**Desktop AI companion robot**

**Who and why**
- For people who work or study at a desk and want a voice assistant with a presence. It listens, answers aloud over Wi-Fi, looks at them, nods and waves.
- Sold online, 10,000 a year.

**What it does**
- Turns its head at least 45° each way at 80°/s, and nods at least 8° each way at 50°/s.
- Waves two arms separately, from hanging to at least 80° forward, at 100°/s.
- Shows an animated face at least 80 mm wide. The picture fills its frame, with a dark border of 3 mm at most.
- Shows its status by light to every side, takes three touch commands, and feels a pat on the head.

**Size and stability**
- Stands within a 175 mm circle, cable excluded, and is at most 215 mm tall.
- At most 800 g.
- Stays upright on a 15° slope in every pose.

**Handling**
- Survives 70 N down on the head, 30 N on the face with the robot held, and 20 N pressed inward on the end of an arm.
- A child will force the arms. They must give way and find their place again.
- Indoor desk, household dust.

**Power**
- 5 V, 15 W from a USB-C source. The socket must accept a plug moulding of 12.35 × 6.5 mm.

**Looks and service**
- No screw shows from the front.
- Opens with a screwdriver for repair.

**Maker**
- A moulder and assembler of small plastic appliances.
- Assembly is by hand, with screwdrivers and small presses.
- Tools should open along one line. Side-moving cores are kept for parts that can't do without them.

**Design reasoning**

**What the brief loads**

The hand loads are far above the working loads. 20 N at an arm's end, 46 mm from its axis, is 0.92 N·m. The head weighs about 170 g. Holding it needs 1.7 N × 12 mm = 0.02 N·m, where 4 mm comes from a 10° nod and 8 mm allows for an off-centre mass. So small drives will do, but no drive may be the part that carries a hand.

**1. Turn the head, not the body**

Turning the whole torso would move another 195 g of torso and arms, and the arms' leads with it. I fix the torso to the plinth and give the head yaw and pitch. With one hinge for each arm that makes four axes, all with the same 13 g metal-geared servo (0.18 N·m stalled, rated at a third of that).

**2. Lead the head's wiring through the yaw axis**

A servo on the axis is simplest, but the head's power and signal leads would then have to swing round it in the open neck. I set the servo beside the axis and drive a hollow spindle through two 27-tooth gears of module 0.8, 21.6 mm apart.
- The 9 mm bore passes two 2.8 mm leads, and their plugs, up to 8.6 mm across, one after the other. The second plug must pass beside the first lead, so it may be 4 mm thick at most.
- The leads are tied in the torso and gripped in the head, 85 mm apart, so the twist spreads over that length.
- The head's inertia is about 3.3 × 10⁻⁴ kg·m². Reaching 90°/s in 0.1 s takes 0.005 N·m, and the drive gives 0.05.
- The spindle and its yoke are one piece of PA6-GF30 in two 15 × 21 × 4 bearings. With 30 N on the face, bending at the upper bearing is 30 × 43.5 / 275 mm³ = 5 MPa.

**3. Keep the head's weight off the pitch servo**

Hung on the servo's 4.8 mm spline, the head would put a 70 N hand on the servo's output bearing. Instead it rests on two 5.4 mm acetal trunnions, and the servo's ears are screwed down last, so it carries torque only. The more loaded trunnion takes about 40 N, or 40 / (2.8 × 5.4) = 2.6 MPa. The sleeve below the head ends in a ball of 25 mm radius about the pitch axis, so the neck stays closed in a nod.

**4. Arms that give way**

A paddle fixed to its servo would pass a child's 0.92 N·m into gears that stall at 0.18. A friction clutch would protect them but lose the arm's position. I use a spring-loaded cam: two ridges on the paddle's hub sit in V grooves of the shaft.
- A spring of 19 to 23 N at 4.9 mm mean radius, on 30° flanks with friction of 0.2, slips at 0.08 to 0.10 N·m. The working torque is 0.06.
- The seats lie 180° apart and the stops allow 120°, so only one seat can be reached.
- The hub runs in a 12 mm bush, so tilting loads go to the shoulder mount. A straight inward push reaches the servo along its shaft, until the paddle meets the bush 0.2 mm further in.
- Each shoulder axis leans up by 17°, square to the paddle's seam. The paddle hangs splayed and keeps a constant gap to its socket.

**5. A picture that fills an oval**

A rectangular picture of 95 × 54 mm has its corners outside the 108 × 67 mm bezel. A smaller rectangle leaves a wide dark border. I order an IPS panel cut to an oval, with a chin at one end for driver and ribbon. It lies in a tray between two foam gaskets, behind a smoked PC window. The price is a panel that needs its maker's own tooling.

**6. A skeleton inside thin shells**

If the shells carried the head, every seam would be in the load path. A PC-ABS frame holds the neck bearings, yaw servo and shoulder mounts. Its four legs stand on the torso bowl, with a circuit board clamped between, and three screws draw the bowl onto the plinth. The front and back shells close the torso, the back one also holds the loudspeaker, and four screws from behind hold them.

**7. A plinth that steadies**

The centre of mass lies at (170×150 + 25×110 + 165×80 + 30×75 + 310×18) / 700 = 70 mm. Four feet inboard of the base screws would reach 37.5 mm from the middle toward each side, and 1.7 N at face height would tip the robot. So eight feet stand further out, two beside each screw, and the plinth tucks in only 9 mm underneath to carry them. They reach 52.5 mm. With 5 mm allowed for poses, the robot tips at atan(47/70) = 34°. The slope alone doesn't need ballast. A 96 × 66 × 3 mm steel plate (148 g) raises the sideways push that tips it at face height from about 1.9 to 2.4 N. The plinth is turned 34° against the torso. Its top carries the light ring, which swings round a panel with three touch pads.

**8. One 15 W supply for everything**

Four stalled servos would draw 4 × 0.8 = 3.2 A, more than the source gives. A limiter holds their rail to 1.7 A. With head 0.5, ring 0.4 and amplifier 0.3, the peak is 2.9 A. Boards sit in the base, under the light ring, in the torso and behind the display. The microphones, at the back of the head, are about 100 mm from the loudspeaker in the torso.

**Making, at 10,000 a year**
- Shells, bezel and paddles: injection-moulded ABS, mostly 2.2 to 2.5 mm thick, with half-lap seams. Openings across a seam lean so that the two tool halves form them without slides.
- Frame, yoke and pitch cradle: moulded with slides, because their holes cross the opening direction.
- Shoulder mounts: moulded ABS. Their screw slots run along the arm's axis, as the tool opens.
- Shafts, neck gear and trunnions: moulded acetal. The servo's gear is PA6.
- Ballast: stamped steel, zinc-plated. Gaskets: die-cut foam. Microphone boots: pressed silicone.
- Bought: servos, bearings, bushes, display, loudspeaker, microphones, antenna and screws.

**Assembly and service**
1. Put the upper bearing, collar, sleeve and yoke into the frame, then the lower bearing, gear and circlip.
2. Add the yaw drive and both shoulder drives, then the junction board and bowl. Tie the neck's leads.
3. Close the torso, plugging in the loudspeaker before the back goes on.
4. Screw the plinth's top to the torso. Plug in the tray's leads, whose loops let it stand 60 mm off, and close it.
5. Hang the cradle on its trunnions, then fix the pitch servo's ears.
6. Build the face with display and main board, screw it to the cradle, and close the back of the head.
7. Grease the cams, fit the inner paddles, springs and screws, and press on the outer paddles.

For service the order runs backwards. The outer paddles prise off at a notch in the tip.

**Check against the brief**
- Circle and height: met, 156 mm over the plinth's corners (limit 175) and 194 mm tall (limit 215).
- Mass: 700 g is a budget, under the limit of 800; the pieces and the boards' parts must still be added up.
- Slope: met by calculation, about 34° against 15°.
- Movement: met, ±50° yaw, ±10° pitch, arms from 20° back to 90° forward (asked: 45, 8 and 80°).
- Speeds: set to 90, 60 and 120°/s; to be tested under load.
- Face: width met, 95 mm against 80. The border is 2.4 mm at its widest, but with the play of tray, carrier screws and bezel up to 2.4 + 0.4 + 0.15 + 0.2 = 3.15 mm. That misses the 3 mm: the lit area must grow to 55 mm high, or a jig must centre the display.
- Status light: met, a ring round the torso's foot.
- Touch and pat: to be tested through the plastic.
- Voice: microphones, loudspeaker and Wi-Fi antenna are in; hearing, loudness and range to be tested.
- 70 N on the head: trunnions are lightly loaded, but only a 2 mm screw holds the more loaded one to the cradle, with a pull of about 40 × 4.4 / 2.35 = 75 N; screw, cradle and shells to be tested.
- 30 N on the face: to be tested. It pushes the head onto its stop and pulls about 30 × 105 / (2 × 23) = 69 N on each of two frame screws.
- 20 N on an arm: about 6 MPa in the hub; bush, mount and the push along the servo's shaft to be tested.
- Forced arms: slip torque and return to be tested.
- Power: 14.5 W peak, only 0.1 A below the source's limit; the servo limiter may be off by 6% at most, or must be set lower; to be tested warm.
- Plug: met, the socket's flat is 13.4 mm wide against 12.35, and about 8 mm high against 6.5.
- Dust: to be tested; the shells' seams overlap, but nothing seals them.
- Hidden screws: met; their heads face back or down, or lie under shells and paddles.
- Repair: met for opening the shells; the neck's circlip needs pliers.

A weak spot that stays open: the neck has no clutch, so a forced head turns its servos back as far as the stops. If their gears fail when tried so, the neck needs a clutch too.

One I don't accept untried: even with the feet further out, a light push of about 2.4 N at face height tips a robot that nobody holds, and it can fall off the desk onto a child. Before release the plinth must widen toward the 175 mm circle and its plate grow toward the 800 g limit, and that push must be tried with pats and pokes.

design.py (build123d, millimetres) builds the pieces and their assembly, and ends with product, the parts list, where each made piece names the folder of its shop programs. Its other words: bodies: what moves as one, the first standing still; joins: how the copies of a body hold; joints: a tree, each at 0 in the pose drawn; couples: gears, screws, belts and cables; cables: drawn only; order: each copy with the way it comes from, and how far; show: about six seconds of the product at work; in_place: wound, tied or threaded where it sits; yearly: how many are made in a year; spec: the ratings, loads, sizes and flows of such a product; drives: what moves each axis; tools: tool points with their payload. Part 1 of 3:

FILE: design.py
"""Desktop companion robot: a nodding, turning head with a display face and two paddle arms, on a lit plinth."""
import math
from functools import cache

from build123d import *


# ---- Mouldings in general
WALL = 2.2
DRAFT, PIN_DRAFT = 0.7, 0.55  # degrees: on bosses and ribs, and on long pins and walls
LIP_H, LIP_W, LIP_PLAY = 1.2, WALL / 2, 0.1  # half lap at the seams
PILOT, CLEAR, BOSS, WELL = 1.6, 2.3, 4.2, 4.4  # for 2 mm screws: pilot, clearance, boss, room for the head
BIG_PILOT, BIG_CLEAR, BIG_BOSS, BIG_WELL = 2.3, 3.3, 5.8, 6.2  # the same for 2.9 mm screws
SEAT = 2  # plastic under a screw's head
CRUSH, CRUSH_PLAY, CRUSH_W = 0.2, 0.15, 0.7  # crush ribs on bearing seats and pegs: interference, play between the ribs, width
PEG_STRAIN = 0.014  # of a peg under its ribs, shared between peg and socket
PLAY = 0.2  # round a moulding that lies in another; on the diameter in running fits
LEAD_IN = 0.4
SHUT_OFF, CREASE = 4, 0.15  # degrees at which a mould's halves meet; to lean so, an opening across a seam comes to a point of this height
GATE_W, GATE_T, GATE_ROOM = 6, 1, 0.8  # a gate in a seam, and the relief for its vestige in the other shell
BOARD_T = 1.6

# ---- Base
BASE_TURN = 34  # against the torso
BASE_HALF, BASE_N = 64.2, 4.5  # half width and fullness of the rounded square
BASE_FLOOR, BASE_SEAM, BASE_TOP, BASE_WALL = 2.2, 16, 34, 2.5
TRAY_TUCK = 9  # how far the dark band curls in underneath
RING_R, LIGHT_R, DECK_R = 53, 46.5, 43
PANEL_R, PANEL_STRIP, PANEL_HALF, BEND_R = 39, 1.8, 24, 8  # touch panel: radius, light strip behind it, half angle, and the radius of the S-bends at its ends
LIGHT_EDGE, DECK_EDGE = (LIGHT_R, PANEL_R, PANEL_HALF), (DECK_R, PANEL_R - PANEL_STRIP, PANEL_HALF + 2)  # the light ring's two edges
RING_T, RING_GATE_Y, FLANGE_W, FLANGE_T = 1.8, RING_R - 0.5, 1.5, 1.2
DECK_TOP, DECK_FLAT_R, DECK_CROWN_R = 35.3, 23, 36.5
FOOT_XY, FOOT_D, FOOT_H = (47.5, 26), 12, 3  # two feet beside each base screw, as far out as the floor carries them
BASE_SCREW_XY, BASE_SCREW_Z = 42.5, BASE_SEAM - SEAT
WELL_R, WELL_FLOOR = 51.5, 23.5  # the cover's well for the light ring
RING_BOARD_Z, RING_BOARD_R, RING_BOARD_HOLE = WELL_FLOOR + 0.3, 51, 27
RING_SCREW_R, RING_SCREW_ANGLES = 31, (90, 210, 330)
RING_PLUG_ANGLE, RING_PLUG_R, RING_SLOT_R = 30, 32, 21.5
LEDS, LED_R = 60, (LIGHT_R + DECK_R) / 2
PANEL_SCREW_R, PANEL_SCREW_ANGLE = 48, 21  # two screws hold the touch panel down on its contacts
TOUCH_R, TOUCH_ANGLES, TOUCH_SIZE = 46, (-13, 0, 13), 6  # angles from the front
POST_R, POST_ANGLES, CABLE_HOLE, SPIGOT_D, SPIGOT_H = 15, (0, 120, 240), 12, 15, 1.5  # torso to base
BOWL_GATE = (0, 13)  # over a dimple in the deck
BALLAST_L, BALLAST_W, BALLAST_T, BALLAST_R, BALLAST_Z, BALLAST_SCREW_X = 96, 66, 3, 6, 10.4, 30
USB_W, USB_H, USB_TAB_W, USB_EDGE = 9.4, 3.7, 12, 62.4  # opening for a USB Type-C receptacle
USB_FACE, USB_FACE_W = 63.8, 13.4  # flat for a USB Type-C plug's moulding of 12.35 x 6.5
POWER_Z, POWER_HALF, POWER_Y, POWER_SCREW = 12.8, 24, (35, 60.5), (20, 56.5)

# ---- Torso
TORSO_W, TORSO_D, TORSO_N = 88, 82, 3.5
BELLY_Z, TORSO_UP, TORSO_DOWN = 73, 37, 38.8
BOWL_SEAM, BOWL_SLOPE = [(0, 47.7), (12, 47.7), (22, 47.8), (30, 49), (37, 51.4), (44, 53.9), (80, 69)], 3  # x, z; it drops so many degrees to the front and the back
COLLAR_R, COLLAR_BORE, COLLAR_SEAM, COLLAR_TOP, COLLAR_FOOT = 25.6, 18.8, 108.3, 109.6, 106.3
LEG_X, LEG_Y, LEG_D, LEG_BORE = 18.5, 11.5, 7.4, 4.6
JUNCTION_Z, JUNCTION_L, JUNCTION_W = 45.5, 52, 46
LEAD_D, POWER_LEAD_D = 2.8, 3.6  # sleeved leads: four cores of AWG 26 or five of AWG 28, and four of AWG 24
LOOP_Z = 16  # the base's leads lie in loops over the ballast
TIE_AT, TIE_Z, TIE_POST = (0, 12), 68.5, 3.2  # the two neck leads are tied to a post above their plugs
TIE_W, TIE_T, TIE_HEAD = 2.5, 1, (5, 3.6, 4.7)  # cable tie 2.5 x 100
SHELL_SCREWS = [(26, 101), (31, 56)]  # x, z, on both sides
LUG_Y, LUG_T, LUG_W = -11.5, 2, 6.4  # forks that the shell screws clamp
SPEAKER_Z, SPEAKER_Y, SPEAKER_SCREW_X, CHAMBER_L = 70, 33, 23.2, 14.5
GRILLE_HOLE, GRILLE_PITCH, GRILLE_RINGS = 2.4, 3.6, 4

# ---- Micro servo: the ears' underside lies at z = 0
SERVO_L, SERVO_W, SERVO_EARS, SERVO_EAR_T, SERVO_HOLES = 22.8, 12.2, 32.3, 2.5, (8.6, -19.2)
SERVO_UP, SERVO_DOWN, SERVO_END, SERVO_COLLAR_D, SERVO_COLLAR_Z, SERVO_TIP = 6.8, 15.9, 6.1, 11.6, 10.8, 13.8
SERVO_MID = SERVO_END - SERVO_L / 2
SPLINE_D, SPLINE_TEETH, SPLINE_GRIP = 4.8, 21, 2.5  # 21-tooth micro servo spline
SERVO_LEAD = (SERVO_END, 0, 4 - SERVO_DOWN)
WASHER_D, WASHER_BORE, WASHER_T = 8, 2.7, 0.8  # DIN 9021 M2.5

# ---- Shoulders: z runs outward along the axis from the paddle's seam, x up along the paddle
SHOULDER_X, SHOULDER_Z, SPLAY = 45.5, 91.5, 17
ARM_RANGE = (-20, 90)
# The socket is a cone that rises from an egg-shaped seam in the torso's skin to a round face behind the paddle
SOCKET_SEAM = (-7.6, 19.3, 16.6, 2.1, 0.6, -4)  # z at its sides, half width, half length, fullness, middle, and how far below it the widest line lies
SOCKET_FOOT, SOCKET_TOP, SOCKET_R, SOCKET_SWELL = -6.4, -8, 11, 0.4  # z of the seam's two ends, radius of the face, and the swell of the cone's flank
MOUNT_FACE, MOUNT_TOP_BACK, MOUNT_BACK, MOUNT_HUB, MOUNT_WALL = -4.4, -11.2, -15, -12.4, 2.2
TONGUE_W, TONGUE_END = 13, -22.4  # carries the servo's lower ear
FLANK_X, FLANK_T, FLANK_SPAN = 28, 2.4, (-13.8, 4.5)  # the mount's two upright flanges lie on the frame at this x
FLANK_HOLES, FLANK_RIM, DOWEL_D = [(21.6, 87.5), (17.6, 77.5)], 2.9, 2.2  # y and z of the upper and the lower hole in each
OUTRIGGER_X = (19.4, 21.5)  # plates on the frame's legs
BUSH_BORE, BUSH_D, BUSH_L = 12, 14, 6  # ISO 3547 sizes
BUSH_PRESS, BUSH_GRIP, JOURNAL_PLAY, END_PLAY = 0.08, 1.9, 0.14, 0.2
PADDLE_L, PADDLE_W, PADDLE_N, PADDLE_OUT, PADDLE_IN, PADDLE_RIM, PADDLE_DROP = 58.5, 34, 2.15, 11.8, 4, (8.5, 5.5), 17  # the rim is rounded wider at the ends than at the sides
PADDLE_BELLY, PADDLE_TILT, HOLLOW_SLOPE = 5.6, -2.5, 14  # the inner face: its depth at the middle, its lean, which deepens it toward the tip, and the flank of its hollow for the socket
DISH_L, DISH_W, DISH_DEPTH, DISH_X = 20, 15, 0.7, -27.5
PEG_D, PEG_L, PEG_XS, PEG_Z, NOTCH_W, NOTCH_H = 6.4, 3, (-15.5, -33), 1.6, 5, 1  # pegs, and a notch to prise them out by
BUSH_Z = -PADDLE_IN - END_PLAY - BUSH_L
ARM_STOP_R, ARM_STOP_HALF, ARM_STOP_Z, GROOVE_WALL = (8.2, 10.6), 18, -0.3, 1.4  # a lug on the mount runs in a curved groove of the paddle, and stays in it when the saver lifts the paddle
SHAFT_FLOOR, SHAFT_TOP, SHAFT_R, STEM_D, THRUST_R, THRUST_HALF = -12, 3.8, (BUSH_BORE - PLAY) / 2, 4.8, 8.8, 70
SHOULDER_SERVO_Z = SHAFT_FLOOR - SERVO_TIP
# Servo saver: a spring presses two ridges on the paddle's hub into V grooves of the shaft. Near 0.1 N m they ride up, and from 40 degrees they fall back by themselves.
CAM_TOP, CAM_RISE, CAM_HALF, CAM_R, CAM_RELIEF = -11, 2.2, 45, 3.9, 0.2
SPRING_D, SPRING_WIRE, SPRING_COILS, SPRING_FREE, SPRING_SEAT = 6.7, 0.8, 8, 21.6, -9.1  # 19 N seated, 23 N lifted
SPRING_L, HUB_TOP = SHAFT_TOP - SPRING_SEAT, SHAFT_TOP - CAM_RISE - END_PLAY  # a pulled paddle meets the washer before the spring is solid

# ---- Neck
YAW_RANGE, PITCH_RANGE, STOP_MARGIN = 50, 10, 5  # each way
NECK_R, NECK_FOOT, SKIRT_R, SKIRT_TOP, SKIRT_T = 18, 107.5, 25, 119, 1.5
PITCH_Z = 130
BEARING_BORE, BEARING_D, BEARING_W, BEARING_ZS = 15, 21, 4, (97.5, 107)  # 6702
SPINDLE_D, GEAR_PRESS, FLAT_PLAY, GEAR_RIB_X = 14.85, 0.05, 0.1, 2.2
JOURNAL_D, JOURNAL_RIBS, JOURNAL_CREST = BEARING_BORE + CRUSH, 8, 0.2  # over fine ribs, which flatten and leave a thin ring round
TOWER_FOOT, TOWER_TOP, TOWER_D = BEARING_ZS[0], BEARING_ZS[1] + BEARING_W, 25
PLATFORM_TOP, FRAME_PARTING = TOWER_FOOT + 2, TOWER_FOOT + 0.3
MODULE, TEETH, BACKLASH, GEAR_Z, GEAR_W = 0.8, 27, 0.16, 92.6, 4
YAW_SERVO_X = -SERVO_MID
YAW_SERVO_Y = -math.sqrt((MODULE * TEETH) ** 2 - YAW_SERVO_X**2)
YAW_SERVO_Z = GEAR_Z + SPLINE_GRIP - SERVO_TIP
MESH_ANGLE = math.degrees(math.atan2(YAW_SERVO_Y, YAW_SERVO_X))
BRACKET_TOP, GEAR_HUB = GEAR_Z - 1.3, TOWER_FOOT - 0.3
SPINDLE_FOOT, SPINDLE_BORE, SPINDLE_FLATS = GEAR_Z - 2.5, 9, 13.4
CLIP_T, CLIP_GROOVE, CLIP_SLOT = 1, 14.3, 1.1  # DIN 471 15 x 1
YOKE_FOOT, YOKE_FLOOR, YOKE_HALF, CHEEK_T, CHEEK_R = 113, 116, 20.6, 2.8, 5.5
PITCH_SERVO_X = YOKE_HALF - CHEEK_T + SPLINE_GRIP - SERVO_TIP
SOCKET_FACE = PITCH_SERVO_X + SERVO_TIP + GEAR_W - SPLINE_GRIP
PIVOT_D, PIVOT_L, PIVOT_FLANGE, PIVOT_T, PIVOT_PLAY, PIVOT_GRIP = 5.4, 6, 8, 1.5, 0.14, 3  # the head's two trunnions
INNER_WALL = (PIVOT_L - YOKE_HALF - END_PLAY, -9.7)  # the cradle carries one trunnion
OUTER_WALL = (SOCKET_FACE + PIVOT_GRIP + END_PLAY, SOCKET_FACE + PIVOT_L - 0.4)  # and turns on the other
CRADLE_Y, CRADLE_T, PRONG_T, PRONG_W = -11, 2, 5.6, 4
RIB_T, RIB_ROUND, RIB_TOP, RIB_LOW, RAIL_Z, UPRIGHT_W = 1.4, 0.7, -0.5, -6.8, 7.2, 8.6  # the cradle's ribs end at RIB_TOP, and at RIB_LOW before the servo
COMB_Y, COMB_PITCH = 8.5, 4.2  # a comb on the cradle grips the neck leads

# ---- Head: z runs forward from the shells' seam, y up from the head's middle
HEAD_Z, HEAD_W, HEAD_H, HEAD_N, HEAD_EGG = 152.5, 130, 83.4, 2.03, 1.7
HEAD_BACK = 50
FACE_Z, FACE_Y, WINDOW_Y = 29.5, 1.5, 1.8
BEZEL_W, BEZEL_H, BEZEL_N, BEZEL_CREST, BEZEL_RIM = 108.4, 66.6, 2.3, 31.3, 1.9
WINDOW_W, WINDOW_H, WINDOW_N, WINDOW_CROWN, WINDOW_FLANGE = 97.6, 58.8, 2.36, 33, 1.2
LEDGE_FRONT, LEDGE_BACK = 27.7, 25.9
THROAT_X, THROAT_Y, THROAT_N = 19.2, 22, 2.15  # opening for the neck
# The display lights the whole oval: it is a 4.3 inch panel that its maker cuts to this outline, and a black print on the window hides its border
SCREEN_W, SCREEN_H, SCREEN_N = 95, 54, 2.7
LCD_BORDER, LCD_T, CHIN_END, CHIN_W = 1.8, 2, 53, 16  # the chin carries its driver and ribbon
FOAM_T, FOAM_SET, GASKET_W = 1.5, 1, 1.8  # gaskets, free and squeezed
LCD_FRONT = LEDGE_BACK - FOAM_SET
CARRIER_FRONT, CARRIER_T, CARRIER_RIM, SKIRT_NOTCH = LCD_FRONT - LCD_T - FOAM_SET, 1.8, 1.5, 36
MAIN_Z = CARRIER_FRONT - CARRIER_T - 2.4
MAIN_W, MAIN_H, MAIN_SCREW, MAIN_WAIST = 84, 46, (38.5, 19), (73.6, 30)
EAR_AT, EAR_Z, EAR_T, EAR_W = (51.7, 13), CARRIER_FRONT - CARRIER_T, 2, 5  # the carrier's ears
CRADLE_SCREW = (42.5, 11.5)  # four screws hold the face on the cradle, and two between them hold the rear shell
HEAD_SCREW_X = CRADLE_SCREW[0]
MIC_AT, MIC_Z, MIC_D, MIC_H, BOOT_D, BOOT_H, MIC_PORT = (20, 17), -37.4, 6, 2.7, 8, 3.7, 2.5
CROWN_W, CROWN_Z, FOIL_T = 30, (4, 18), 0.15
ANTENNA_W, ANTENNA_Y = 25, (-16, -4)  # in the back of the head, 20 and more from all metal

# ---- Plugs on the boards: x, y on each board
POWER_PLUGS = {"power": (-11, 40.5), "signals": (5, 39.5), "ring": (17, 39)}
JUNCTION_PLUGS = {"power": (0, -2.3), "signals": (0, 3), "neck power": (-8.3, 12), "neck signals": (8.6, 12), "left": (22, 0), "right": (-22, 0), "yaw": (17, -18.8), "speaker": (-17, 19.3)}
MAIN_PLUGS = {"neck power": (7, 15.5), "neck signals": (-4, 15.5), "pitch": (17, 15.5), "left mic": (28, 9.7), "right mic": (28, 17), "crown": (18, 8), "display": (31.5, 0), "antenna": (-13.8, 18.7)}

# ---- Places
UP, DOWN, FRONT, BACK, LEFT, RIGHT = (0, 0, 1), (0, 0, -1), (0, -1, 0), (0, 1, 0), (1, 0, 0), (-1, 0, 0)
BASE = Rot(0, 0, BASE_TURN)
HEAD = Plane((0, 0, HEAD_Z), x_dir=(1, 0, 0), z_dir=(0, -1, 0)).location
SHOULDERS = [Rot(0, 0, turn) * Pos(SHOULDER_X, 0, SHOULDER_Z) * Rot(0, -SPLAY, 0) * Plane((0, 0, 0), x_dir=(0, 0, 1), z_dir=(1, 0, 0)).location for turn in (0, 180)]
YAW_SERVO = Pos(YAW_SERVO_X, YAW_SERVO_Y, YAW_SERVO_Z)
PITCH_SERVO = Plane((PITCH_SERVO_X, 0, PITCH_Z), x_dir=(0, 0, -1), z_dir=(1, 0, 0)).location
SERVOS = [YAW_SERVO, PITCH_SERVO, *(place * Pos(0, 0, SHOULDER_SERVO_Z) for place in SHOULDERS)]
SPEAKER = Plane((0, SPEAKER_Y, SPEAKER_Z), x_dir=(-1, 0, 0), z_dir=(0, 1, 0)).location
FLIP = Rot(180, 0, 0)
UPRIGHT = Rot(0, 0, -90)  # lays an oval's length along a shoulder's x
MAIN = HEAD * Pos(0, FACE_Y, MAIN_Z) * Rot(0, 180, 0)
MICS = [HEAD * Pos(way * MIC_AT[0], MIC_AT[1], MIC_Z + BOOT_H) * FLIP for way in (1, -1)]


def corners(x, y):
    return [(x, y), (-x, y), (-x, -y), (x, -y)]


def across(middle, width):
    return middle - width / 2, middle + width / 2


def polar(r, angle):
    return r * math.cos(math.radians(angle)), r * math.sin(math.radians(angle))


LEGS = corners(LEG_X, LEG_Y)
FEET = corners(*FOOT_XY) + corners(*FOOT_XY[::-1])
POSTS = [polar(POST_R, a) for a in POST_ANGLES]
BASE_POSTS = [polar(POST_R, a - BASE_TURN) for a in POST_ANGLES]
RING_SCREWS = [polar(RING_SCREW_R, a) for a in RING_SCREW_ANGLES]
SHELL_POINTS = [(way * x, z) for x, z in SHELL_SCREWS for way in (1, -1)]
EARS = [(x, WINDOW_Y + y) for x, y in corners(*EAR_AT)]
MAIN_SCREWS = [(x, FACE_Y + y) for x, y in corners(*MAIN_SCREW)]
CRADLE_SCREWS = [(x, FACE_Y + y) for x, y in corners(*CRADLE_SCREW)]
PANEL_SCREWS = [polar(PANEL_SCREW_R, way * PANEL_SCREW_ANGLE - 90) for way in (1, -1)]
FLANK_POINTS = [(way * y, z) for way in (1, -1) for y, z in FLANK_HOLES]
FLANK_SCREWS, FLANK_DOWELS = FLANK_POINTS[::3], FLANK_POINTS[1:3]  # screws on one diagonal, dowels on the other


# ======== Forms ========
def rod(start, end, d, draft=0.0):
    """A pin, boss or hole of diameter d at its start; it widens toward its end by the draft."""
    way = Vector(end) - Vector(start)
    at = Plane(Vector(start), z_dir=way)
    if not draft:
        return Solid.make_cylinder(d / 2, way.length, at)
    return Solid.make_cone(d / 2, d / 2 + way.length * math.tan(math.radians(draft)), way.length, at)


def post(x, y, z0, z1, d, draft=0.0):
    return rod((x, y, z0), (x, y, z1), d, draft)


def cored(start, way, depth, d):
    """A screw's hole from its mouth at start, where its pin is drawn out."""
    start, way = Vector(start), Vector(way)
    return rod(start - way, start + way * depth, d + 6 * math.tan(math.radians(PIN_DRAFT)), -PIN_DRAFT)


def mouth(x, y, z, way, d):
    """The lead-in of a hole of diameter d that runs from z in the direction way."""
    return post(x, y, z + way * LEAD_IN, z - way * 0.1, d - 0.02, 40)


def slab(xs, ys, zs, along="z", draft=DRAFT):
    """A rib or pocket between those limits at the first limit along its axis; it widens toward the second by the draft."""
    k, limits = "xyz".index(along), [xs, ys, zs]
    grow = abs(limits[k][1] - limits[k][0]) * math.tan(math.radians(draft))
    (a0, a1), (b0, b1) = (sorted(limits[(k + i) % 3]) for i in (1, 2))
    ends = []
    for level, g in zip(limits[k], (0, grow)):
        ring = [(level, a, b) for a, b in ((a0 - g, b0 - g), (a1 + g, b0 - g), (a1 + g, b1 + g), (a0 - g, b1 + g))]
        ends.append([tuple(p[(i - k) % 3] for i in range(3)) for p in ring])
    sides = [[ends[0][i], ends[0][i - 1], ends[1][i - 1], ends[1][i]] for i in range(4)]
    return Solid(Shell([Face(Wire.make_polygon(points)) for points in ends + sides])).fix()


def block(xs, ys, zs):
    return Solid.make_box(*(abs(b - a) for a, b in (xs, ys, zs)), Plane((min(xs), min(ys), min(zs))))


def turned(profile):
    """A body of revolution about z from points (r, z), or (r, z, radius) for a rounded corner."""
    face = Face(Wire.make_polygon([(r, 0, z) for r, z, *_ in profile]))
    for r, z, radius in (point for point in profile if len(point) > 2):
        face = face.fillet_2d(radius, face.vertices().sort_by_distance((r, 0, z))[:1])
    return Solid.revolve(face, 360, Axis.Z)


def sector(radii, angles, z0, z1, draft=DRAFT):
    """A part of a ring between two radii and two angles at z0; it widens toward z1 by the draft."""
    ends = []
    for z, grow in ((z0, 0), (z1, abs(z1 - z0) * math.tan(math.radians(draft)))):
        more = math.degrees(grow / radii[0])
        inner, outer = ([(*polar(r, a), z) for a in (angles[0] - more, sum(angles) / 2, angles[1] + more)] for r in (radii[0] - grow, radii[1] + grow))
        ends.append(Wire([Edge.make_three_point_arc(*inner), Edge.make_line(inner[2], outer[2]), Edge.make_three_point_arc(*outer[::-1]), Edge.make_line(outer[0], inner[0])]))
    return Solid.make_loft(ends, ruled=True)


def crush_ribs(r, to, start, end, count):
    """Ribs along z that stand from a round face of radius r out, or in, to the radius to; each starts with a ramp."""
    root, ramp = r + math.copysign(0.1, r - to), start + math.copysign(0.8, end - start)
    side = Face(Wire.make_polygon([(x, -CRUSH_W / 2, z) for x, z in ((root, start), (to, ramp), (to, end), (root, end))]))
    return [Rot(0, 0, 360 * k / count) * Solid.extrude(side, (0, CRUSH_W, 0)) for k in range(count)]


def peg(x, y, root, tip, bore):
    """A peg that is pressed downward into a bore; its knurl grips even where both are moulded to their loosest."""
    d = bore * (1 + PEG_STRAIN) - (root - tip - LEAD_IN) * math.tan(math.radians(PIN_DRAFT))
    return [post(x, y, tip + LEAD_IN, root, d, PIN_DRAFT), post(x, y, tip + LEAD_IN, tip, d, -30), *(Pos(x, y, 0) * rib for rib in crush_ribs(d / 2, (bore + CRUSH) / 2, tip + LEAD_IN, root, 8))]


def oval_point(angle, rx, ry, n, cy=0, egg=0):
    c, s = polar(1, angle)
    k = (abs(c) ** n + abs(s) ** n) ** (-1 / n)
    return rx * k * c, cy + ry * k * s - egg * (1 - (k * s) ** 2)


def loop(points):
    return Wire([Edge.make_spline(points, periodic=True, parameters=list(range(len(points) + 1)))])


def oval(z, *size):
    """A closed outline at z: half sizes rx and ry, fullness n (2 is an ellipse), middle at y = cy, widest line egg below it."""
    count = 48 if size[2] > 3 or size[0] > 50 else 24
    return loop([Vector(*oval_point(45 + 360 * k / count, *size), z) for k in range(count)])


def creased(z, *size):
    """An oval for an opening across a seam at x = 0: at its top and bottom it leans from the seam."""
    halves = []
    for way in (1, -1):
        points = [Vector(*oval_point(90 - way * 15 * k, *size), z) for k in range(13)]
        points[0], points[-1] = points[0] + Vector(0, CREASE), points[-1] - Vector(0, CREASE)
        c, s = polar(1, SHUT_OFF)
        halves.append(Edge.make_spline(points, [Vector(way * c, -s) * (points[1] - points[0]).length, Vector(-way * c, -s) * (points[-1] - points[-2]).length], parameters=list(range(13)), scale=False))
    return Wire(halves)


def inset(row, by, z=None):
    return (row[0] if z is None else z, row[1] - by, row[2] - by, *row[3:])


def prism(row, z0, z1, by=0.0):
    return Solid.extrude(Face(oval(*inset(row, by, z0))), (0, 0, z1 - z0))


def tapered(row, z0, z1, by, draft):
    """Like a prism, but it widens toward z1 by the draft."""
    return Solid.make_loft([oval(*inset(row, by - (z - z0) * math.tan(math.radians(draft)), z)) for z in (z0, z1)], ruled=True)


def skin(rows, wall=0.0, seam=True, tilt=0.0):
    """A smooth body through rows (z, rx, ry, n, cy, egg), or the room a wall inside it; a first row on a seam keeps its level, and the last is tilted about y."""
    sections, up = [], math.copysign(1, rows[-1][0] - rows[0][0])
    for k, row in enumerate(rows):
        a, b = rows[max(k - 1, 0)], rows[min(k + 1, len(rows) - 1)]
        leans = [math.atan2(a[i] - b[i], abs(b[0] - a[0])) * bool(k or not seam) for i in (1, 2)]
        drop = wall * math.sin(sum(leans) / 2)
        ins = [wall * math.cos(t) + (wall * math.sin(t) - drop) * math.sin(t) / max(math.cos(t), 0.3) for t in leans]
        z = row[0] - up * drop
        section = oval(z, row[1] - ins[0], row[2] - ins[1], *row[3:])
        sections.append(section.rotate(Axis((0, 0, z), BACK), tilt * row[0] / rows[-1][0]) if tilt else section)
    return Solid.make_loft(sections)


def quarter(last, count):
    """Steps (rise, tuck) from 0 to 1 along an elliptic arc that ends at the angle last and starts with a degree of draft."""
    steps = [polar(1, 1.5 + (last - 1.5) * k / count) for k in range(count + 1)]
    (c0, s0), (c1, s1) = steps[0], steps[-1]
    return [((s - s0) / (s1 - s0), (c0 - c) / (c0 - c1)) for c, s in steps]


def dome(row, height):
    z, rx, ry, n, cy, egg = row
    return [(z + height * rise, rx * (k := 1 - 0.95 * tuck), ry * k, n + (2 - n) * tuck, cy, egg * k) for rise, tuck in quarter(87, 11)]


def lens(row, height):
    z, rx, ry, n, cy, _ = row
    return skin([(z + height * (1 - k * k), rx * k, ry * k, n, cy, 0) for k in (1, 0.81, 0.62, 0.43, 0.24, 0.05)])


def tongue(row, way, wall=WALL):
    """The inner half of a seam's lap, and the room inside it."""
    z = row[0]
    return prism(row, z - way * 0.3, z + way * LIP_H, (wall + LIP_PLAY) / 2), prism(row, z - way * 0.4, z + way * 2 * LIP_H, wall - 0.08)


def rebate(row, way, wall=WALL):
    return prism(row, row[0] - way, row[0] + way * (LIP_H + 2 * LIP_PLAY), (wall - LIP_PLAY) / 2)


def gate_room(row, end, z0, z1, more=0.0, land=0.8):
    """The inner part of a seam at its left (1) or right (-1) end, where a shell's gate lies."""
    _, rx, _, _, cy, egg = row
    return block((end * (rx - 6), end * (rx - land)), across(cy - egg, GATE_W + more), (z0, z1))


def spline_socket(z0, z1):
    """The room for a servo's spline."""
    root, tip, half = SPLINE_D / 2 - 0.2, SPLINE_D / 2 + 0.02, 360 / SPLINE_TEETH / 2
    points = [(*polar(r, 2 * half * k + share * half), z0) for k in range(SPLINE_TEETH) for r, share in ((tip, -0.4), (root, -0.25), (root, 0.25), (tip, 0.4))]
    return Solid.extrude(Face(Wire.make_polygon(points)), (0, 0, z1 - z0))


# ======== Base ========
TRAY_ROWS = [(BASE_SEAM - (BASE_SEAM - BASE_FLOOR) * rise, *[BASE_HALF - TRAY_TUCK * tuck] * 2, BASE_N, 0, 0) for rise, tuck in quarter(84, 8)]


def cover_row(rise, tuck):
    """The cover blends from the rounded square at the seam to the circle of the dark ring."""
    rim = RING_R + 0.5
    side, corner = (r + (rim - r) * tuck for r in (BASE_HALF, BASE_HALF * 2 ** (0.5 - 1 / BASE_N)))
    return BASE_SEAM + (BASE_TOP - BASE_SEAM) * rise, side, side, 1 / (0.5 - math.log2(corner / side)), 0, 0


COVER_ROWS = [cover_row(*step) for step in quarter(70, 8)]


def usb_opening():
    with BuildPart() as opening:
        with BuildSketch(Plane.XZ.offset(-BASE_HALF + 4)):
            with Locations((0, BASE_SEAM)):
                RectangleRounded(USB_W, USB_H, 0.5)
        extrude(amount=-8)
    return opening.part


def usb_face(way):
    return slab((-USB_FACE_W / 2, USB_FACE_W / 2), (USB_FACE, BASE_HALF + 2), (BASE_SEAM - way * 0.1, BASE_SEAM + way * 8))


def usb_pin_room(more=0.0):
    return block((-USB_W / 2 - 0.6 - more, USB_W / 2 + 0.6 + more), (POWER_Y[1] - 2, USB_EDGE - 0.4 + more), (POWER_Z - 1.3 - more, POWER_Z + 0.5))


def bend_angles(edge):
    """Where an edge of the light ring leaves the panel's circle and where it meets its own, from the front."""
    r, panel_r, middle = edge
    a, b = r - BEND_R, panel_r + BEND_R
    return across(middle, math.degrees(math.acos((a * a + b * b - 4 * BEND_R**2) / (2 * a * b))))


def dented(edge, grow, z0, z1):
    """All that lies inside an edge of the light ring, or grow outside it: a disc that swings round the touch panel in two S-bends."""
    (r, panel_r, _), (inner, outer) = edge, bend_angles(edge)
    at = lambda radius, angle: Vector(*polar(radius, angle - 90), z0)
    edges = [Edge.make_three_point_arc(*(at(r + grow, a) for a in (outer, 180, -outer))), Edge.make_three_point_arc(*(at(panel_r + grow, a) for a in (-inner, 0, inner)))]
    for way in (1, -1):
        convex, hollow = at(r - BEND_R, way * outer), at(panel_r + BEND_R, way * inner)
        turn = convex + (hollow - convex) * ((BEND_R + grow) / (2 * BEND_R))
        edges += [Edge.make_tangent_arc(at(r + grow, way * outer), Vector(*polar(-way, way * outer)), turn), Edge.make_tangent_arc(at(panel_r + grow, way * inner), Vector(*polar(way, way * inner)), turn)]
    return Solid.extrude(Face(Wire(edges)), (0, 0, z1 - z0))


def make_base_tray():
    floor = BASE_FLOOR + BASE_WALL
    lip, lip_room = tongue(TRAY_ROWS[0], 1, BASE_WALL)
    with BuildPart() as tray:
        add([skin(TRAY_ROWS), lip])
        add(skin(TRAY_ROWS, BASE_WALL), mode=Mode.SUBTRACT)
        add(lip_room, mode=Mode.SUBTRACT)
        for x, y in corners(BASE_SCREW_XY, BASE_SCREW_XY):  # wells for the cover's screws
            add(post(x, y, BASE_SEAM, floor - 0.8, BIG_WELL + 3, DRAFT))
            add([post(x, y, BASE_SCREW_Z, 0, BIG_WELL, DRAFT), post(x, y, BASE_SCREW_Z - 1, BASE_SEAM + 1, BIG_CLEAR)], mode=Mode.SUBTRACT)
        add([post(x, y, FOOT_H, 0, FOOT_D + 0.5) for x, y in FEET], mode=Mode.SUBTRACT)
        for way in (1, -1):  # bosses and ribs for the ballast, bosses for the power board
            add(post(way * BALLAST_SCREW_X, 0, BALLAST_Z, floor - 0.5, BIG_BOSS, DRAFT))
            add(cored((way * BALLAST_SCREW_X, 0, BALLAST_Z), DOWN, 7, BIG_PILOT), mode=Mode.SUBTRACT)
            add(slab((-40, 40), (way * 22, way * 23.2), (BALLAST_Z, floor - 0.5)))
            add(post(way * POWER_SCREW[0], POWER_SCREW[1], POWER_Z, floor - 0.5, BOSS, DRAFT) & skin(TRAY_ROWS, WALL / 2))
            add(cored((way * POWER_SCREW[0], POWER_SCREW[1], POWER_Z), DOWN, 5, PILOT), mode=Mode.SUBTRACT)
        add(slab((-8, 8), (POWER_Y[0] + 2, POWER_Y[0] + 3.2), (POWER_Z, floor - 0.5)))
        add(slab((-USB_TAB_W / 2 - 0.3, USB_TAB_W / 2 + 0.3), (POWER_Y[1] - 2, USB_EDGE + 0.2), (POWER_Z, BASE_SEAM + 3)), mode=Mode.SUBTRACT)
        add(block((-USB_TAB_W / 2 - 1, USB_TAB_W / 2 + 1), (POWER_Y[1], BASE_HALF + 1), (BASE_SEAM, BASE_SEAM + 3)), mode=Mode.SUBTRACT)
        add([usb_opening(), usb_face(-1), usb_pin_room()], mode=Mode.SUBTRACT)
        add(gate_room(TRAY_ROWS[0], 1, BASE_SEAM - GATE_ROOM, BASE_TOP, 0.8, 1), mode=Mode.SUBTRACT)
    return tray.part


def make_base_cover():
    under, ledge = WELL_FLOOR - BASE_WALL, BASE_TOP - RING_T
    inside = skin(COVER_ROWS, WALL / 2)
    with BuildPart() as room:  # round and under the well
        add(skin(COVER_ROWS, BASE_WALL))
        add(turned([(0, under), (WELL_R + 2, under, 2.5), (WELL_R + 2.35, BASE_TOP), (0, BASE_TOP)]), mode=Mode.SUBTRACT)
        fillet(room.edges().filter_by(lambda edge: edge.bounding_box().min.Z > RING_BOARD_Z + 3), 0.8)
    with BuildPart() as cover:
        add(skin(COVER_ROWS))
        add(room.part, mode=Mode.SUBTRACT)
        add(rebate(COVER_ROWS[0], 1, BASE_WALL) - block((-USB_TAB_W / 2 - 0.8, USB_TAB_W / 2 + 0.8), (0, BASE_HALF), (0, BASE_TOP)) - gate_room(COVER_ROWS[0], 1, 0, BASE_TOP), mode=Mode.SUBTRACT)
        add(turned([(0, WELL_FLOOR), (WELL_R - 0.1, WELL_FLOOR, 0.8), (WELL_R, ledge), (RING_R + PLAY / 2, ledge), (RING_R + PLAY / 2 + 0.05, BASE_TOP + 1), (0, BASE_TOP + 1)]), mode=Mode.SUBTRACT)
        for x, y in corners(BASE_SCREW_XY, BASE_SCREW_XY):
            add(post(x, y, BASE_SEAM, BASE_TOP, BIG_BOSS, DRAFT) & inside)
            add(cored((x, y, BASE_SEAM), UP, 13.5, BIG_PILOT), mode=Mode.SUBTRACT)
        for x, y in RING_SCREWS:
            add([post(x, y, RING_BOARD_Z - 6, under + 1, BOSS, DRAFT), post(x, y, under + 1, RING_BOARD_Z, BOSS + 0.6)])
            add(cored((x, y, RING_BOARD_Z - 6), UP, 7, PILOT), mode=Mode.SUBTRACT)
        for x, y in PANEL_SCREWS:
            add(post(x, y, under + 1, RING_BOARD_Z, BOSS + 0.6))
            add(post(x, y, BASE_SEAM, RING_BOARD_Z + 1, CLEAR), mode=Mode.SUBTRACT)
        add([post(x, y, BASE_SEAM, BASE_TOP, BIG_CLEAR) for x, y in BASE_POSTS] + [post(0, 0, BASE_SEAM, BASE_TOP, SPIGOT_D + 0.2)], mode=Mode.SUBTRACT)
        add(Rot(0, 0, RING_PLUG_ANGLE) * block((RING_SLOT_R - 4, RING_SLOT_R + 4), (-5, 5), (under - 1, WELL_FLOOR + 1)), mode=Mode.SUBTRACT)  # for the ring board's harness
        add([usb_opening(), usb_face(1)], mode=Mode.SUBTRACT)
    return cover.part


def make_icon_ring():
    with BuildPart() as ring:
        add(post(0, 0, BASE_TOP - RING_T, BASE_TOP, 2 * RING_R - PLAY))
        chamfer(ring.edges().sort_by(Axis.Z)[-1], 0.2)
        add(dented(LIGHT_EDGE, PLAY, BASE_SEAM, DECK_TOP), mode=Mode.SUBTRACT)
        add(block(across(0, RING_R), (RING_GATE_Y, BASE_HALF), (BASE_SEAM, DECK_TOP)), mode=Mode.SUBTRACT)  # a flat for its gate, behind the torso
        for x, y in PANEL_SCREWS:  # bosses that stand on the ring board
            add(post(x, y, RING_BOARD_Z + BOARD_T, BASE_TOP - RING_T + 0.3, BOSS - 0.2, PIN_DRAFT))
            add(cored((x, y, RING_BOARD_Z + BOARD_T), UP, 7.1, PILOT), mode=Mode.SUBTRACT)
    return ring.part


DIFFUSER_FEET = [polar(LIGHT_R + 0.45, a - 90) for a in (48, 102, 156, 204, 258, 312)] + [polar(PANEL_R + 0.5, a - 90) for a in (-6, 6)]


def make_light_diffuser():
    ledge = BASE_TOP - RING_T
    with BuildPart() as diffuser:
        add(dented(LIGHT_EDGE, 0, ledge, BASE_TOP))
        add(dented(DECK_EDGE, 0, ledge, BASE_TOP), mode=Mode.SUBTRACT)
        add(dented(LIGHT_EDGE, FLANGE_W, ledge - FLANGE_T, ledge))
        add(dented(DECK_EDGE, -FLANGE_W, BASE_SEAM, ledge), mode=Mode.SUBTRACT)
        add([post(x, y, RING_BOARD_Z + BOARD_T, ledge - 1, 1.7, DRAFT) for x, y in DIFFUSER_FEET])
    return diffuser.part


def make_deck():
    ledge, under = BASE_TOP - RING_T, DECK_TOP - WALL
    with BuildPart() as deck:
        with BuildSketch(Plane.XZ):
            with BuildLine():
                Polyline((DECK_CROWN_R, BASE_TOP), (DECK_R, BASE_TOP), (DECK_R, ledge), (DECK_CROWN_R - 4, ledge), (DECK_FLAT_R, under), (0, under), (0, DECK_TOP), (DECK_FLAT_R, DECK_TOP))
                Spline((DECK_FLAT_R, DECK_TOP), (DECK_CROWN_R, BASE_TOP), tangents=[(1, 0), (1, 0)])  # the crown runs out flush with the light ring
            make_face()
        revolve(axis=Axis.Z)
        add(dented(DECK_EDGE, -PLAY, BASE_SEAM, DECK_TOP + 1), mode=Mode.INTERSECT)
        add([post(x, y, WELL_FLOOR, under + 1, BIG_BOSS + 0.4, DRAFT) for x, y in BASE_POSTS])
        add([post(0, 0, WELL_FLOOR - 2, under + 1, SPIGOT_D - 0.1, DRAFT), post(0, 0, under + 1, DECK_TOP + SPIGOT_H, SPIGOT_D)])  # pilots for cover and bowl
        add([post(x, y, DECK_TOP + 1, BASE_SEAM, BIG_CLEAR - 0.05, PIN_DRAFT) for x, y in BASE_POSTS] + [post(0, 0, DECK_TOP + 3, BASE_SEAM, CABLE_HOLE - 0.3, DRAFT)], mode=Mode.SUBTRACT)
        add(BASE.inverse() * post(*BOWL_GATE, DECK_TOP - GATE_ROOM, DECK_TOP + 1, 4, 10), mode=Mode.SUBTRACT)
    return deck.part


def make_ballast():  # the weight of a desk robot's base: it keeps the tall robot steady under a pat
    with BuildPart() as ballast:
        with BuildSketch():
            RectangleRounded(BALLAST_L, BALLAST_W, BALLAST_R)
            with Locations((BALLAST_SCREW_X, 0), (-BALLAST_SCREW_X, 0)):
                Circle(BIG_CLEAR / 2, mode=Mode.SUBTRACT)
        extrude(amount=BALLAST_T)
    return ballast.part


def make_power_board():
    with BuildPart() as board:
        with BuildSketch() as outline:
            with Locations((0, POWER_Y[0])):
                Rectangle(2 * POWER_HALF, POWER_Y[1] - POWER_Y[0], align=(Align.CENTER, Align.MIN))
                Rectangle(USB_TAB_W, USB_EDGE - POWER_Y[0], align=(Align.CENTER, Align.MIN))
            fillet(outline.vertices(), 0.8)
            with Locations(*corners(*POWER_SCREW)[:2]):
                Circle(CLEAR / 2, mode=Mode.SUBTRACT)
        extrude(amount=BOARD_T)
    return board.part


def make_ring_board():
    with BuildPart() as board:
        with BuildSketch():
            Circle(RING_BOARD_R)
            Circle(RING_BOARD_HOLE, mode=Mode.SUBTRACT)
            with Locations(*RING_SCREWS, *PANEL_SCREWS):
                Circle(CLEAR / 2, mode=Mode.SUBTRACT)
        extrude(amount=BOARD_T)
    return board.part


# ======== Torso ========
def torso_row(angle):
    r, z = oval_point(angle, TORSO_W / 2, TORSO_UP if angle > 0 else TORSO_DOWN, TORSO_N)
    return BELLY_Z + z, r, r - (TORSO_W - TORSO_D) / 2 * (r - COLLAR_R) / (TORSO_W / 2 - COLLAR_R), 2, 0, 0


TORSO_ROWS = [torso_row(-64 + 8 * k) for k in range(17)]


@cache
def torso(wall=0.0):
    return skin(TORSO_ROWS, wall, seam=False)


def below_seam(lift, way):
    """All that lies under the seam between bowl and shells, in front (way -1) or behind (1); its slope is the shells' draft and shut-off."""
    points = [Vector(x, 0, z + lift) for x, z in [(-x, z) for x, z in BOWL_SEAM[:0:-1]] + BOWL_SEAM]
    rest = [points[-1], Vector(points[-1].X, 0, 0), Vector(points[0].X, 0, 0), points[0]]
    face = Face(Wire([Edge.make_spline(points), *(Edge.make_line(a, b) for a, b in zip(rest, rest[1:]))]))
    slope = Vector(0, way, -math.tan(math.radians(BOWL_SLOPE)))
    return Solid.extrude(face.translate(slope * -4), slope * 90)


def bowl_side(lift):
    front, back = (below_seam(lift, way) & block((-99, 99), (0, way * 99), (-9, 99)) for way in (-1, 1))
    return front + back


def shell_openings():
    """For the collar and the two shoulder mounts."""
    collar, socket = (Solid.extrude(Face(creased(*row)), (0, 0, 50)) for row in ((100, COLLAR_R + 0.1, COLLAR_R + 0.1, 2), inset(SOCKET_SEAM, -PLAY, MOUNT_BACK - 2)))
    return [Rot(0, 0, 90) * collar, *(place * UPRIGHT * socket for place in SHOULDERS)]


def fork(x, z, foot):
    """An upright lug with a slot for a shell screw."""
    lug = slab((x - LUG_W / 2, x + LUG_W / 2), (LUG_Y - LUG_T / 2 + 0.03, LUG_Y + LUG_T / 2 - 0.03), (z + 2, foot), draft=PIN_DRAFT)
    return lug - [rod((x, LUG_Y - 3, z), (x, LUG_Y + 3, z), CLEAR), block((x - CLEAR / 2, x + CLEAR / 2), (LUG_Y - 3, LUG_Y + 3), (z, z + 5))]


def torso_shell(way):
    """What the front (way -1) and the back (1) have in common."""
    half = lambda y: block((-60, 60), (y, way * 60), (20, 120))
    with BuildPart() as shell:
        add(torso() & half(0))
        if way < 0:
            add(torso(LIP_W + LIP_PLAY / 2) & block((-60, 60), (-1, LIP_H), (20, 120)))
        else:
            add(torso(LIP_W - LIP_PLAY / 2) & block((-60, 60), (-1, LIP_H + 2 * LIP_PLAY), (20, 120)), mode=Mode.SUBTRACT)
        add(torso(WALL), mode=Mode.SUBTRACT)
        add(below_seam(LIP_PLAY, way), mode=Mode.SUBTRACT)
        add(torso(LIP_W - 0.08) & below_seam(LIP_H + 3 * LIP_PLAY, way), mode=Mode.SUBTRACT)
        add(shell_openings(), mode=Mode.SUBTRACT)
    return shell.part


def make_torso_front():
    face = LUG_Y - LUG_T / 2
    with BuildPart() as front:
        add(torso_shell(-1))
        for x, z in SHELL_POINTS:
            add(rod((x, face, z), (x, -45, z), BOSS, DRAFT) & torso(WALL * 0.7))
            add(cored((x, face, z), FRONT, 20, PILOT) & torso(WALL * 0.85), mode=Mode.SUBTRACT)
    return front.part


def shell_wells(more=0.0):
    return [rod((x, LUG_Y + LUG_T / 2 + SEAT - more, z), (x, 50, z), WELL + more, PIN_DRAFT) for x, z in SHELL_POINTS]


def make_torso_back():
    face, inside = LUG_Y + LUG_T / 2, torso(WALL * 0.7)
    grille = [(0, 0)] + [polar(GRILLE_PITCH * ring, 60 * k / ring) for ring in range(1, GRILLE_RINGS + 1) for k in range(6 * ring)]
    with BuildPart() as back:
        add(torso_shell(1))
        add([rod((x, face, z), (x, 45, z), WELL + 2.3, PIN_DRAFT) & inside for x, z in SHELL_POINTS])
        add(shell_wells(), mode=Mode.SUBTRACT)
        add([rod((x, face - 1, z), (x, face + SEAT + 1, z), CLEAR) for x, z in SHELL_POINTS], mode=Mode.SUBTRACT)
        add((SPEAKER * turned([(16.2, FOAM_SET), (17.8, FOAM_SET), (18, 9), (16, 9)])) & inside)  # the loudspeaker's seat
        for x in (SPEAKER_SCREW_X, -SPEAKER_SCREW_X):
            add((SPEAKER * post(x, 0, SEAT - CHAMBER_L, 9, BOSS, DRAFT)) & inside)
            add((SPEAKER * cored((x, 0, SEAT - CHAMBER_L), UP, 20, PILOT)) & torso(WALL * 0.85), mode=Mode.SUBTRACT)
        add([SPEAKER * post(x, y, 0, 11, GRILLE_HOLE) for x, y in grille], mode=Mode.SUBTRACT)
    return back.part


def make_torso_bowl():
    floor = DECK_TOP + WALL
    lap = (torso(LIP_W + LIP_PLAY / 2) - torso(WALL - 0.08)) & bowl_side(-0.1) & block((-60, 60), (-60, 60), (DECK_TOP + 5, BELLY_Z))
    with BuildPart() as bowl:
        add(torso() & bowl_side(0))
        add(torso(WALL), mode=Mode.SUBTRACT)
        add([Solid.extrude(face, (0, 0, LIP_H + 0.1)) for face in lap.faces().filter_by(lambda f: f.bounding_box().min.Z > DECK_TOP + 6)])  # upright lip
        add(block((-40, 40), (-40, 40), (0, DECK_TOP)), mode=Mode.SUBTRACT)
        for x, y in LEGS:  # wells for the frame's screws
            add(post(x, y, JUNCTION_Z, floor - 1, WELL + 2.6, DRAFT))
            add([post(x, y, JUNCTION_Z - SEAT, BASE_TOP, WELL, DRAFT), post(x, y, floor, JUNCTION_Z + 1, CLEAR)], mode=Mode.SUBTRACT)
        for x, y in POSTS:  # bosses for the base's screws
            add(post(x, y, JUNCTION_Z - 1.5, floor - 1, BIG_BOSS, DRAFT))
            add(cored((x, y, JUNCTION_Z - 1.5), DOWN, JUNCTION_Z - BASE_TOP, BIG_PILOT), mode=Mode.SUBTRACT)
        add([post(0, 0, BASE_TOP, floor + 1, SPIGOT_D + 0.2), mouth(0, 0, DECK_TOP, 1, SPIGOT_D + 0.2)], mode=Mode.SUBTRACT)
        add(post(*TIE_AT, TIE_Z + 3, floor - 1, TIE_POST - 0.06, PIN_DRAFT))
        add([fork(x, z, DECK_TOP) & torso(WALL * 0.7) for x, z in SHELL_POINTS[2:]])
    return bowl.part

YAW_BOSSES = [(YAW_SERVO_X + x, YAW_SERVO_Y) for x in SERVO_HOLES]
STOP_T, STOP_LUG_T, STOP_R = 3, 2.4, (13.2, 15.5)  # ribs on the tower and a lug in the sleeve end the head's turn
TOWER_BASE_R, TOWER_BASE_TOP, LUG_FOOT = 17.9, TOWER_FOOT + 3, SHELL_SCREWS[0][1] - 5  # the platform's thick middle, and the foot of its forks


def between_outriggers():
    return slab(across(0, 2 * OUTRIGGER_X[0]), across(0, 60), (PLATFORM_TOP, JUNCTION_Z), draft=PIN_DRAFT)


def outriggers():
    """A plate on each of the two left legs, with the bosses and dowels that carry a shoulder mount."""
    (y0, z0), (y1, z1), r, root = *FLANK_HOLES, BOSS / 2 + 0.4, OUTRIGGER_X[1] - 0.5
    outline = [(LEG_Y + 1, z0 + r), (y0 + r, z0 + r), (y0 + r, z0 - r), (y1 + r, z1 - r), (LEG_Y + 1, z1 - r)]
    with BuildPart() as plates:
        for way in (1, -1):
            with BuildSketch(Plane.YZ.offset(OUTRIGGER_X[0])):
                Polygon(*[(way * y, z) for y, z in outline[::-way]], align=None)
            extrude(amount=OUTRIGGER_X[1] - OUTRIGGER_X[0], dir=LEFT)
        add(between_outriggers(), mode=Mode.SUBTRACT)
        for y, z in FLANK_SCREWS:
            add(rod((FLANK_X, y, z), (root, y, z), BOSS + 0.2, DRAFT))
            add(cored((FLANK_X, y, z), RIGHT, 7, PILOT), mode=Mode.SUBTRACT)
        for y, z in FLANK_DOWELS:
            tip = FLANK_X + FLANK_T
            add([rod((FLANK_X, y, z), (root, y, z), BOSS - 0.4, DRAFT), rod((tip, y, z), (FLANK_X - 0.5, y, z), DOWEL_D), rod((tip, y, z), (tip + 2 * LEAD_IN, y, z), DOWEL_D, -30)])
    return plates.part


def bracket(x, y):
    """The place of a boss for the yaw servo, turned toward its leg."""
    reach = Vector(math.copysign(LEG_X, x) - x, -LEG_Y - y)
    return Plane((x, y, 0), x_dir=reach, z_dir=UP).location, reach.length


def over_bracket(x, y, more=0.0):
    """The room above it, whose sides lean as a shut-off."""
    place, reach = bracket(x, y)
    return place * slab((-BOSS / 2 - 0.3, reach - LEG_D / 2 - 0.6 + more / 5), across(0, BOSS + 0.6), (BRACKET_TOP - more, PLATFORM_TOP), draft=SHUT_OFF)


def make_torso_frame():
    foot, ears = JUNCTION_Z + BOARD_T, YAW_SERVO_Z + SERVO_EAR_T
    with BuildPart() as frame:
        with BuildSketch(Plane.XY.offset(TOWER_FOOT)):
            for x, y in LEGS[:2]:
                SlotCenterPoint((0, 0), (x, y), LEG_D)
        extrude(amount=PLATFORM_TOP - TOWER_FOOT)
        add([post(0, 0, TOWER_FOOT, TOWER_BASE_TOP, 2 * TOWER_BASE_R), post(0, 0, TOWER_TOP, PLATFORM_TOP, TOWER_D, DRAFT)])
        add([post(x, y, TOWER_FOOT, foot, LEG_D, -PIN_DRAFT) for x, y in LEGS])
        for x, z in SHELL_POINTS[:2]:
            add([block((math.copysign(LEG_X, x), x + math.copysign(LUG_W / 2 + 0.3, x)), (LUG_Y - 2.6, LUG_Y + LUG_T / 2), (LUG_FOOT, LUG_FOOT + 2)), fork(x, z, LUG_FOOT)])
        stop = YAW_RANGE + STOP_MARGIN + math.degrees((STOP_T + STOP_LUG_T) / 2 / STOP_R[0])
        add([Rot(0, 0, 90 + a) * slab((TOWER_D / 2 - 1, STOP_R[1]), (-STOP_T / 2, STOP_T / 2), (TOWER_TOP - 0.5, PLATFORM_TOP)) for a in (stop, -stop)])
        for x, y in YAW_BOSSES:  # brackets for the yaw servo
            place, reach = bracket(x, y)
            web = place * slab((0, reach), (-1, 1), (ears + 0.3, FRAME_PARTING)) - over_bracket(x, y)
            add([post(x, y, ears, BRACKET_TOP, BOSS, DRAFT), web])
            add(cored((x, y, ears), UP, BRACKET_TOP + 1 - ears, PILOT), mode=Mode.SUBTRACT)
        add([Rot(0, 0, turn) * outriggers() for turn in (0, 180)])
        for x, y in LEGS:
            add([post(x, y, PLATFORM_TOP, PLATFORM_TOP - 2.9, LEG_BORE), post(x, y, PLATFORM_TOP - 2.9, foot + 7, LEG_BORE, -PIN_DRAFT), cored((x, y, foot), UP, 8, PILOT)], mode=Mode.SUBTRACT)
        r, (low, high) = (BEARING_D + CRUSH_PLAY) / 2, BEARING_ZS
        add(turned([(0, low), (r + LEAD_IN, low), (r, low + 1.2), (r, low + BEARING_W), (r - 0.9, low + BEARING_W), (r - 0.8, high), (r, high),
                    (r, TOWER_TOP - 1.2), (r + LEAD_IN, TOWER_TOP), (0, TOWER_TOP)]), mode=Mode.SUBTRACT)
        for start, end in ((low + 0.8, low + BEARING_W), (TOWER_TOP - 0.8, high)):
            add(crush_ribs(r, (BEARING_D - CRUSH) / 2, start, end, 12))
    return frame.part


def make_junction_board():
    with BuildPart() as board:
        with BuildSketch():
            RectangleRounded(JUNCTION_L, JUNCTION_W, 6)
            with Locations(TIE_AT):
                Circle(TIE_POST / 2 + 0.65, mode=Mode.SUBTRACT)
            with Locations(*LEGS):
                Circle(CLEAR / 2, mode=Mode.SUBTRACT)
        extrude(amount=BOARD_T)
    return board.part


def make_collar():
    with BuildPart() as collar:
        with BuildSketch(Plane.XZ):
            with BuildLine():
                Polyline((COLLAR_R, COLLAR_SEAM + 0.1), (COLLAR_R, COLLAR_FOOT), (COLLAR_R - 1.4, COLLAR_FOOT), (COLLAR_R - 1.5, COLLAR_FOOT + 1), (COLLAR_BORE, COLLAR_TOP - 2.2),
                         (COLLAR_BORE, COLLAR_TOP - 0.4), (COLLAR_BORE + 0.5, COLLAR_TOP))
                TangentArc((COLLAR_BORE + 0.5, COLLAR_TOP), (COLLAR_R, COLLAR_SEAM + 0.1), tangent=(1, 0))
            make_face()
        revolve(axis=Axis.Z)
        for x, y in LEGS:  # hollow pegs, pressed into the frame's legs
            add([post(x, y, PLATFORM_TOP, COLLAR_SEAM, LEG_BORE + 0.8, DRAFT), *peg(x, y, PLATFORM_TOP, PLATFORM_TOP - 2.8, LEG_BORE)])
            add(post(x, y, COLLAR_FOOT + 1, PLATFORM_TOP - 4, 2, DRAFT), mode=Mode.SUBTRACT)
    return collar.part


SPEAKER_D, SPEAKER_H, SPEAKER_RIM, SPEAKER_GASKET, SPEAKER_TRAY, SPEAKER_FLOOR, SPEAKER_CUP = 36, 5.5, 2.4, 0.7, 3, 29, 16
SPEAKER_OPENING = 32  # in its foam gasket
SPEAKER_HOLE_Y = -11  # for its lead, sealed with a dab of glue


def make_speaker_gasket():
    with BuildPart() as gasket:
        with BuildSketch():
            Circle(SPEAKER_D / 2)
            Circle(SPEAKER_OPENING / 2, mode=Mode.SUBTRACT)
        extrude(amount=FOAM_T)
    return gasket.part


def make_speaker_chamber():
    r, rim, back = SPEAKER_D / 2, -SPEAKER_GASKET - 0.5, -CHAMBER_L
    with BuildPart() as chamber:
        add(turned([(0, back), (r + 1.5, back), (r + 1.3, -0.4), (r + 0.15, -0.4), (r + 0.15, rim), (r - 1, rim), (r - 1.2, back + SEAT, SEAT / 2), (0, back + SEAT)]))
        with BuildSketch(Plane.XY.offset(back)):
            SlotCenterToCenter(2 * SPEAKER_SCREW_X, 6)
        extrude(amount=SEAT)
        add([post(x, y, back - 1, back + SEAT + 1, CLEAR) for x, y in ((SPEAKER_SCREW_X, 0), (-SPEAKER_SCREW_X, 0), (0, SPEAKER_HOLE_Y))], mode=Mode.SUBTRACT)
    return chamber.part


# ======== Arms ========
def on_flank(x, out=0.0):
    """Where the upright plane of the mount's flanges lies at x, in the shoulder's x and z."""
    c, s = polar(1, SPLAY)
    return x, (FLANK_X + out - SHOULDER_X + x * s) / c


def mount_back():
    """All that lies behind the mount: its middle reaches the frame, its top clears the shell screw, its foot the servo."""
    low, high = FLANK_SPAN
    line = [(-60, MOUNT_BACK), (low - 0.3, MOUNT_BACK), on_flank(low), on_flank(high), (high + 0.3, MOUNT_TOP_BACK), (60, MOUNT_TOP_BACK), (60, -60), (-60, -60)]
    return Solid.extrude(Face(Wire.make_polygon([(x, -60, z) for x, z in line])), (0, 120, 0)) + slab((TONGUE_END + 2.4, -8.5), across(0, TONGUE_W + 8), (MOUNT_BACK, -40), draft=3)


def socket_form(wall, flare):
    """The socket's cone on its skirt, or the room a wall inside; the skirt widens by flare toward the servo."""
    side, *size = inset(SOCKET_SEAM, wall)
    angles = [45 + 15 * k for k in range(24)]
    saddle = lambda s: side + (SOCKET_TOP - SOCKET_FOOT) / 2 * s + ((SOCKET_TOP + SOCKET_FOOT) / 2 - side) * s * s
    seam = [Vector(*oval_point(a, *size), saddle(polar(1, a)[1]) - 0.7 * wall) for a in angles]
    face = [Vector(*polar(SOCKET_R - 0.2 * wall, a), MOUNT_FACE - wall) for a in angles]
    flank = [(a + b) / 2 + Vector(0, 0, SOCKET_SWELL) for a, b in zip(seam, face)]
    foot, (seam, flank, face) = oval(*inset(SOCKET_SEAM, wall - flare, SHOULDER_SERVO_Z)), map(loop, (seam, flank, face))
    return UPRIGHT * Solid(Shell([Face(foot), *Shell.make_loft([foot, seam], ruled=True).faces(), *Shell.make_loft([seam, flank, face]).faces(), Face(face)])).fix()


def mount_room(more=0.0):
    return socket_form(MOUNT_WALL - more, 0.6)


def bush_seat():
    """A shoulder for the bush's end, a plain band that grips it."""
    d, band = BUSH_D - BUSH_PRESS, BUSH_Z + BUSH_GRIP
    return [post(0, 0, BUSH_Z, band, d), post(0, 0, band, 0, d, 1), post(0, 0, MOUNT_HUB - 0.1, BUSH_Z + 1, BUSH_BORE + PLAY, SHUT_OFF), mouth(0, 0, MOUNT_FACE, -1, d)]


def shoulder_mount(way):
    """For the left arm (way 1) or the right (-1), whose stop lug lies the other way round."""
    ears, inner, lug = SHOULDER_SERVO_Z + SERVO_EAR_T, MOUNT_FACE - MOUNT_WALL, 180 - way * sum(ARM_RANGE) / 2
    local = SHOULDERS[0].inverse()
    holes = [(local * Pos(FLANK_X + FLANK_T / 2, y, z)).position for y, z in FLANK_POINTS]
    with BuildPart() as flanges:
        with BuildSketch(Plane.XY.offset(ears)):
            with Locations(*[(hole.X, hole.Y) for hole in holes]):
                Circle(FLANK_RIM + 0.3)
            make_hull()
            with Locations(*[(hole.X, hole.Y) for hole in holes]):
                SlotOverall(CLEAR + 0.7, CLEAR, mode=Mode.SUBTRACT)
        extrude(amount=-ears)
        add(local * block((FLANK_X - 1, FLANK_X + FLANK_T), (-30, 30), (60, 110)), mode=Mode.INTERSECT)
    with BuildPart() as mount:
        add(socket_form(0, 0.25))
        add(flanges.part)
        with BuildSketch(Plane.XY.offset(MOUNT_BACK)):
            with Locations((TONGUE_END, 0)):
                RectangleRounded(10, TONGUE_W, 0.6, align=(Align.MIN, Align.CENTER))
        extrude(amount=MOUNT_WALL)
        add([mount_room(), mount_back()], mode=Mode.SUBTRACT)
        add([post(0, 0, MOUNT_HUB, inner + 0.5, BUSH_D + 3.8, DRAFT), sector(ARM_STOP_R, across(lug, 2 * ARM_STOP_HALF), ARM_STOP_Z, inner + 1)])
        for x, root in zip(SERVO_HOLES, (inner + 0.5, MOUNT_BACK + 0.5)):
            add(post(x, 0, ears, root, BOSS, PIN_DRAFT))
            add(cored((x, 0, ears), UP, 6.5, PILOT), mode=Mode.SUBTRACT)
        add(bush_seat(), mode=Mode.SUBTRACT)
    return mount.part
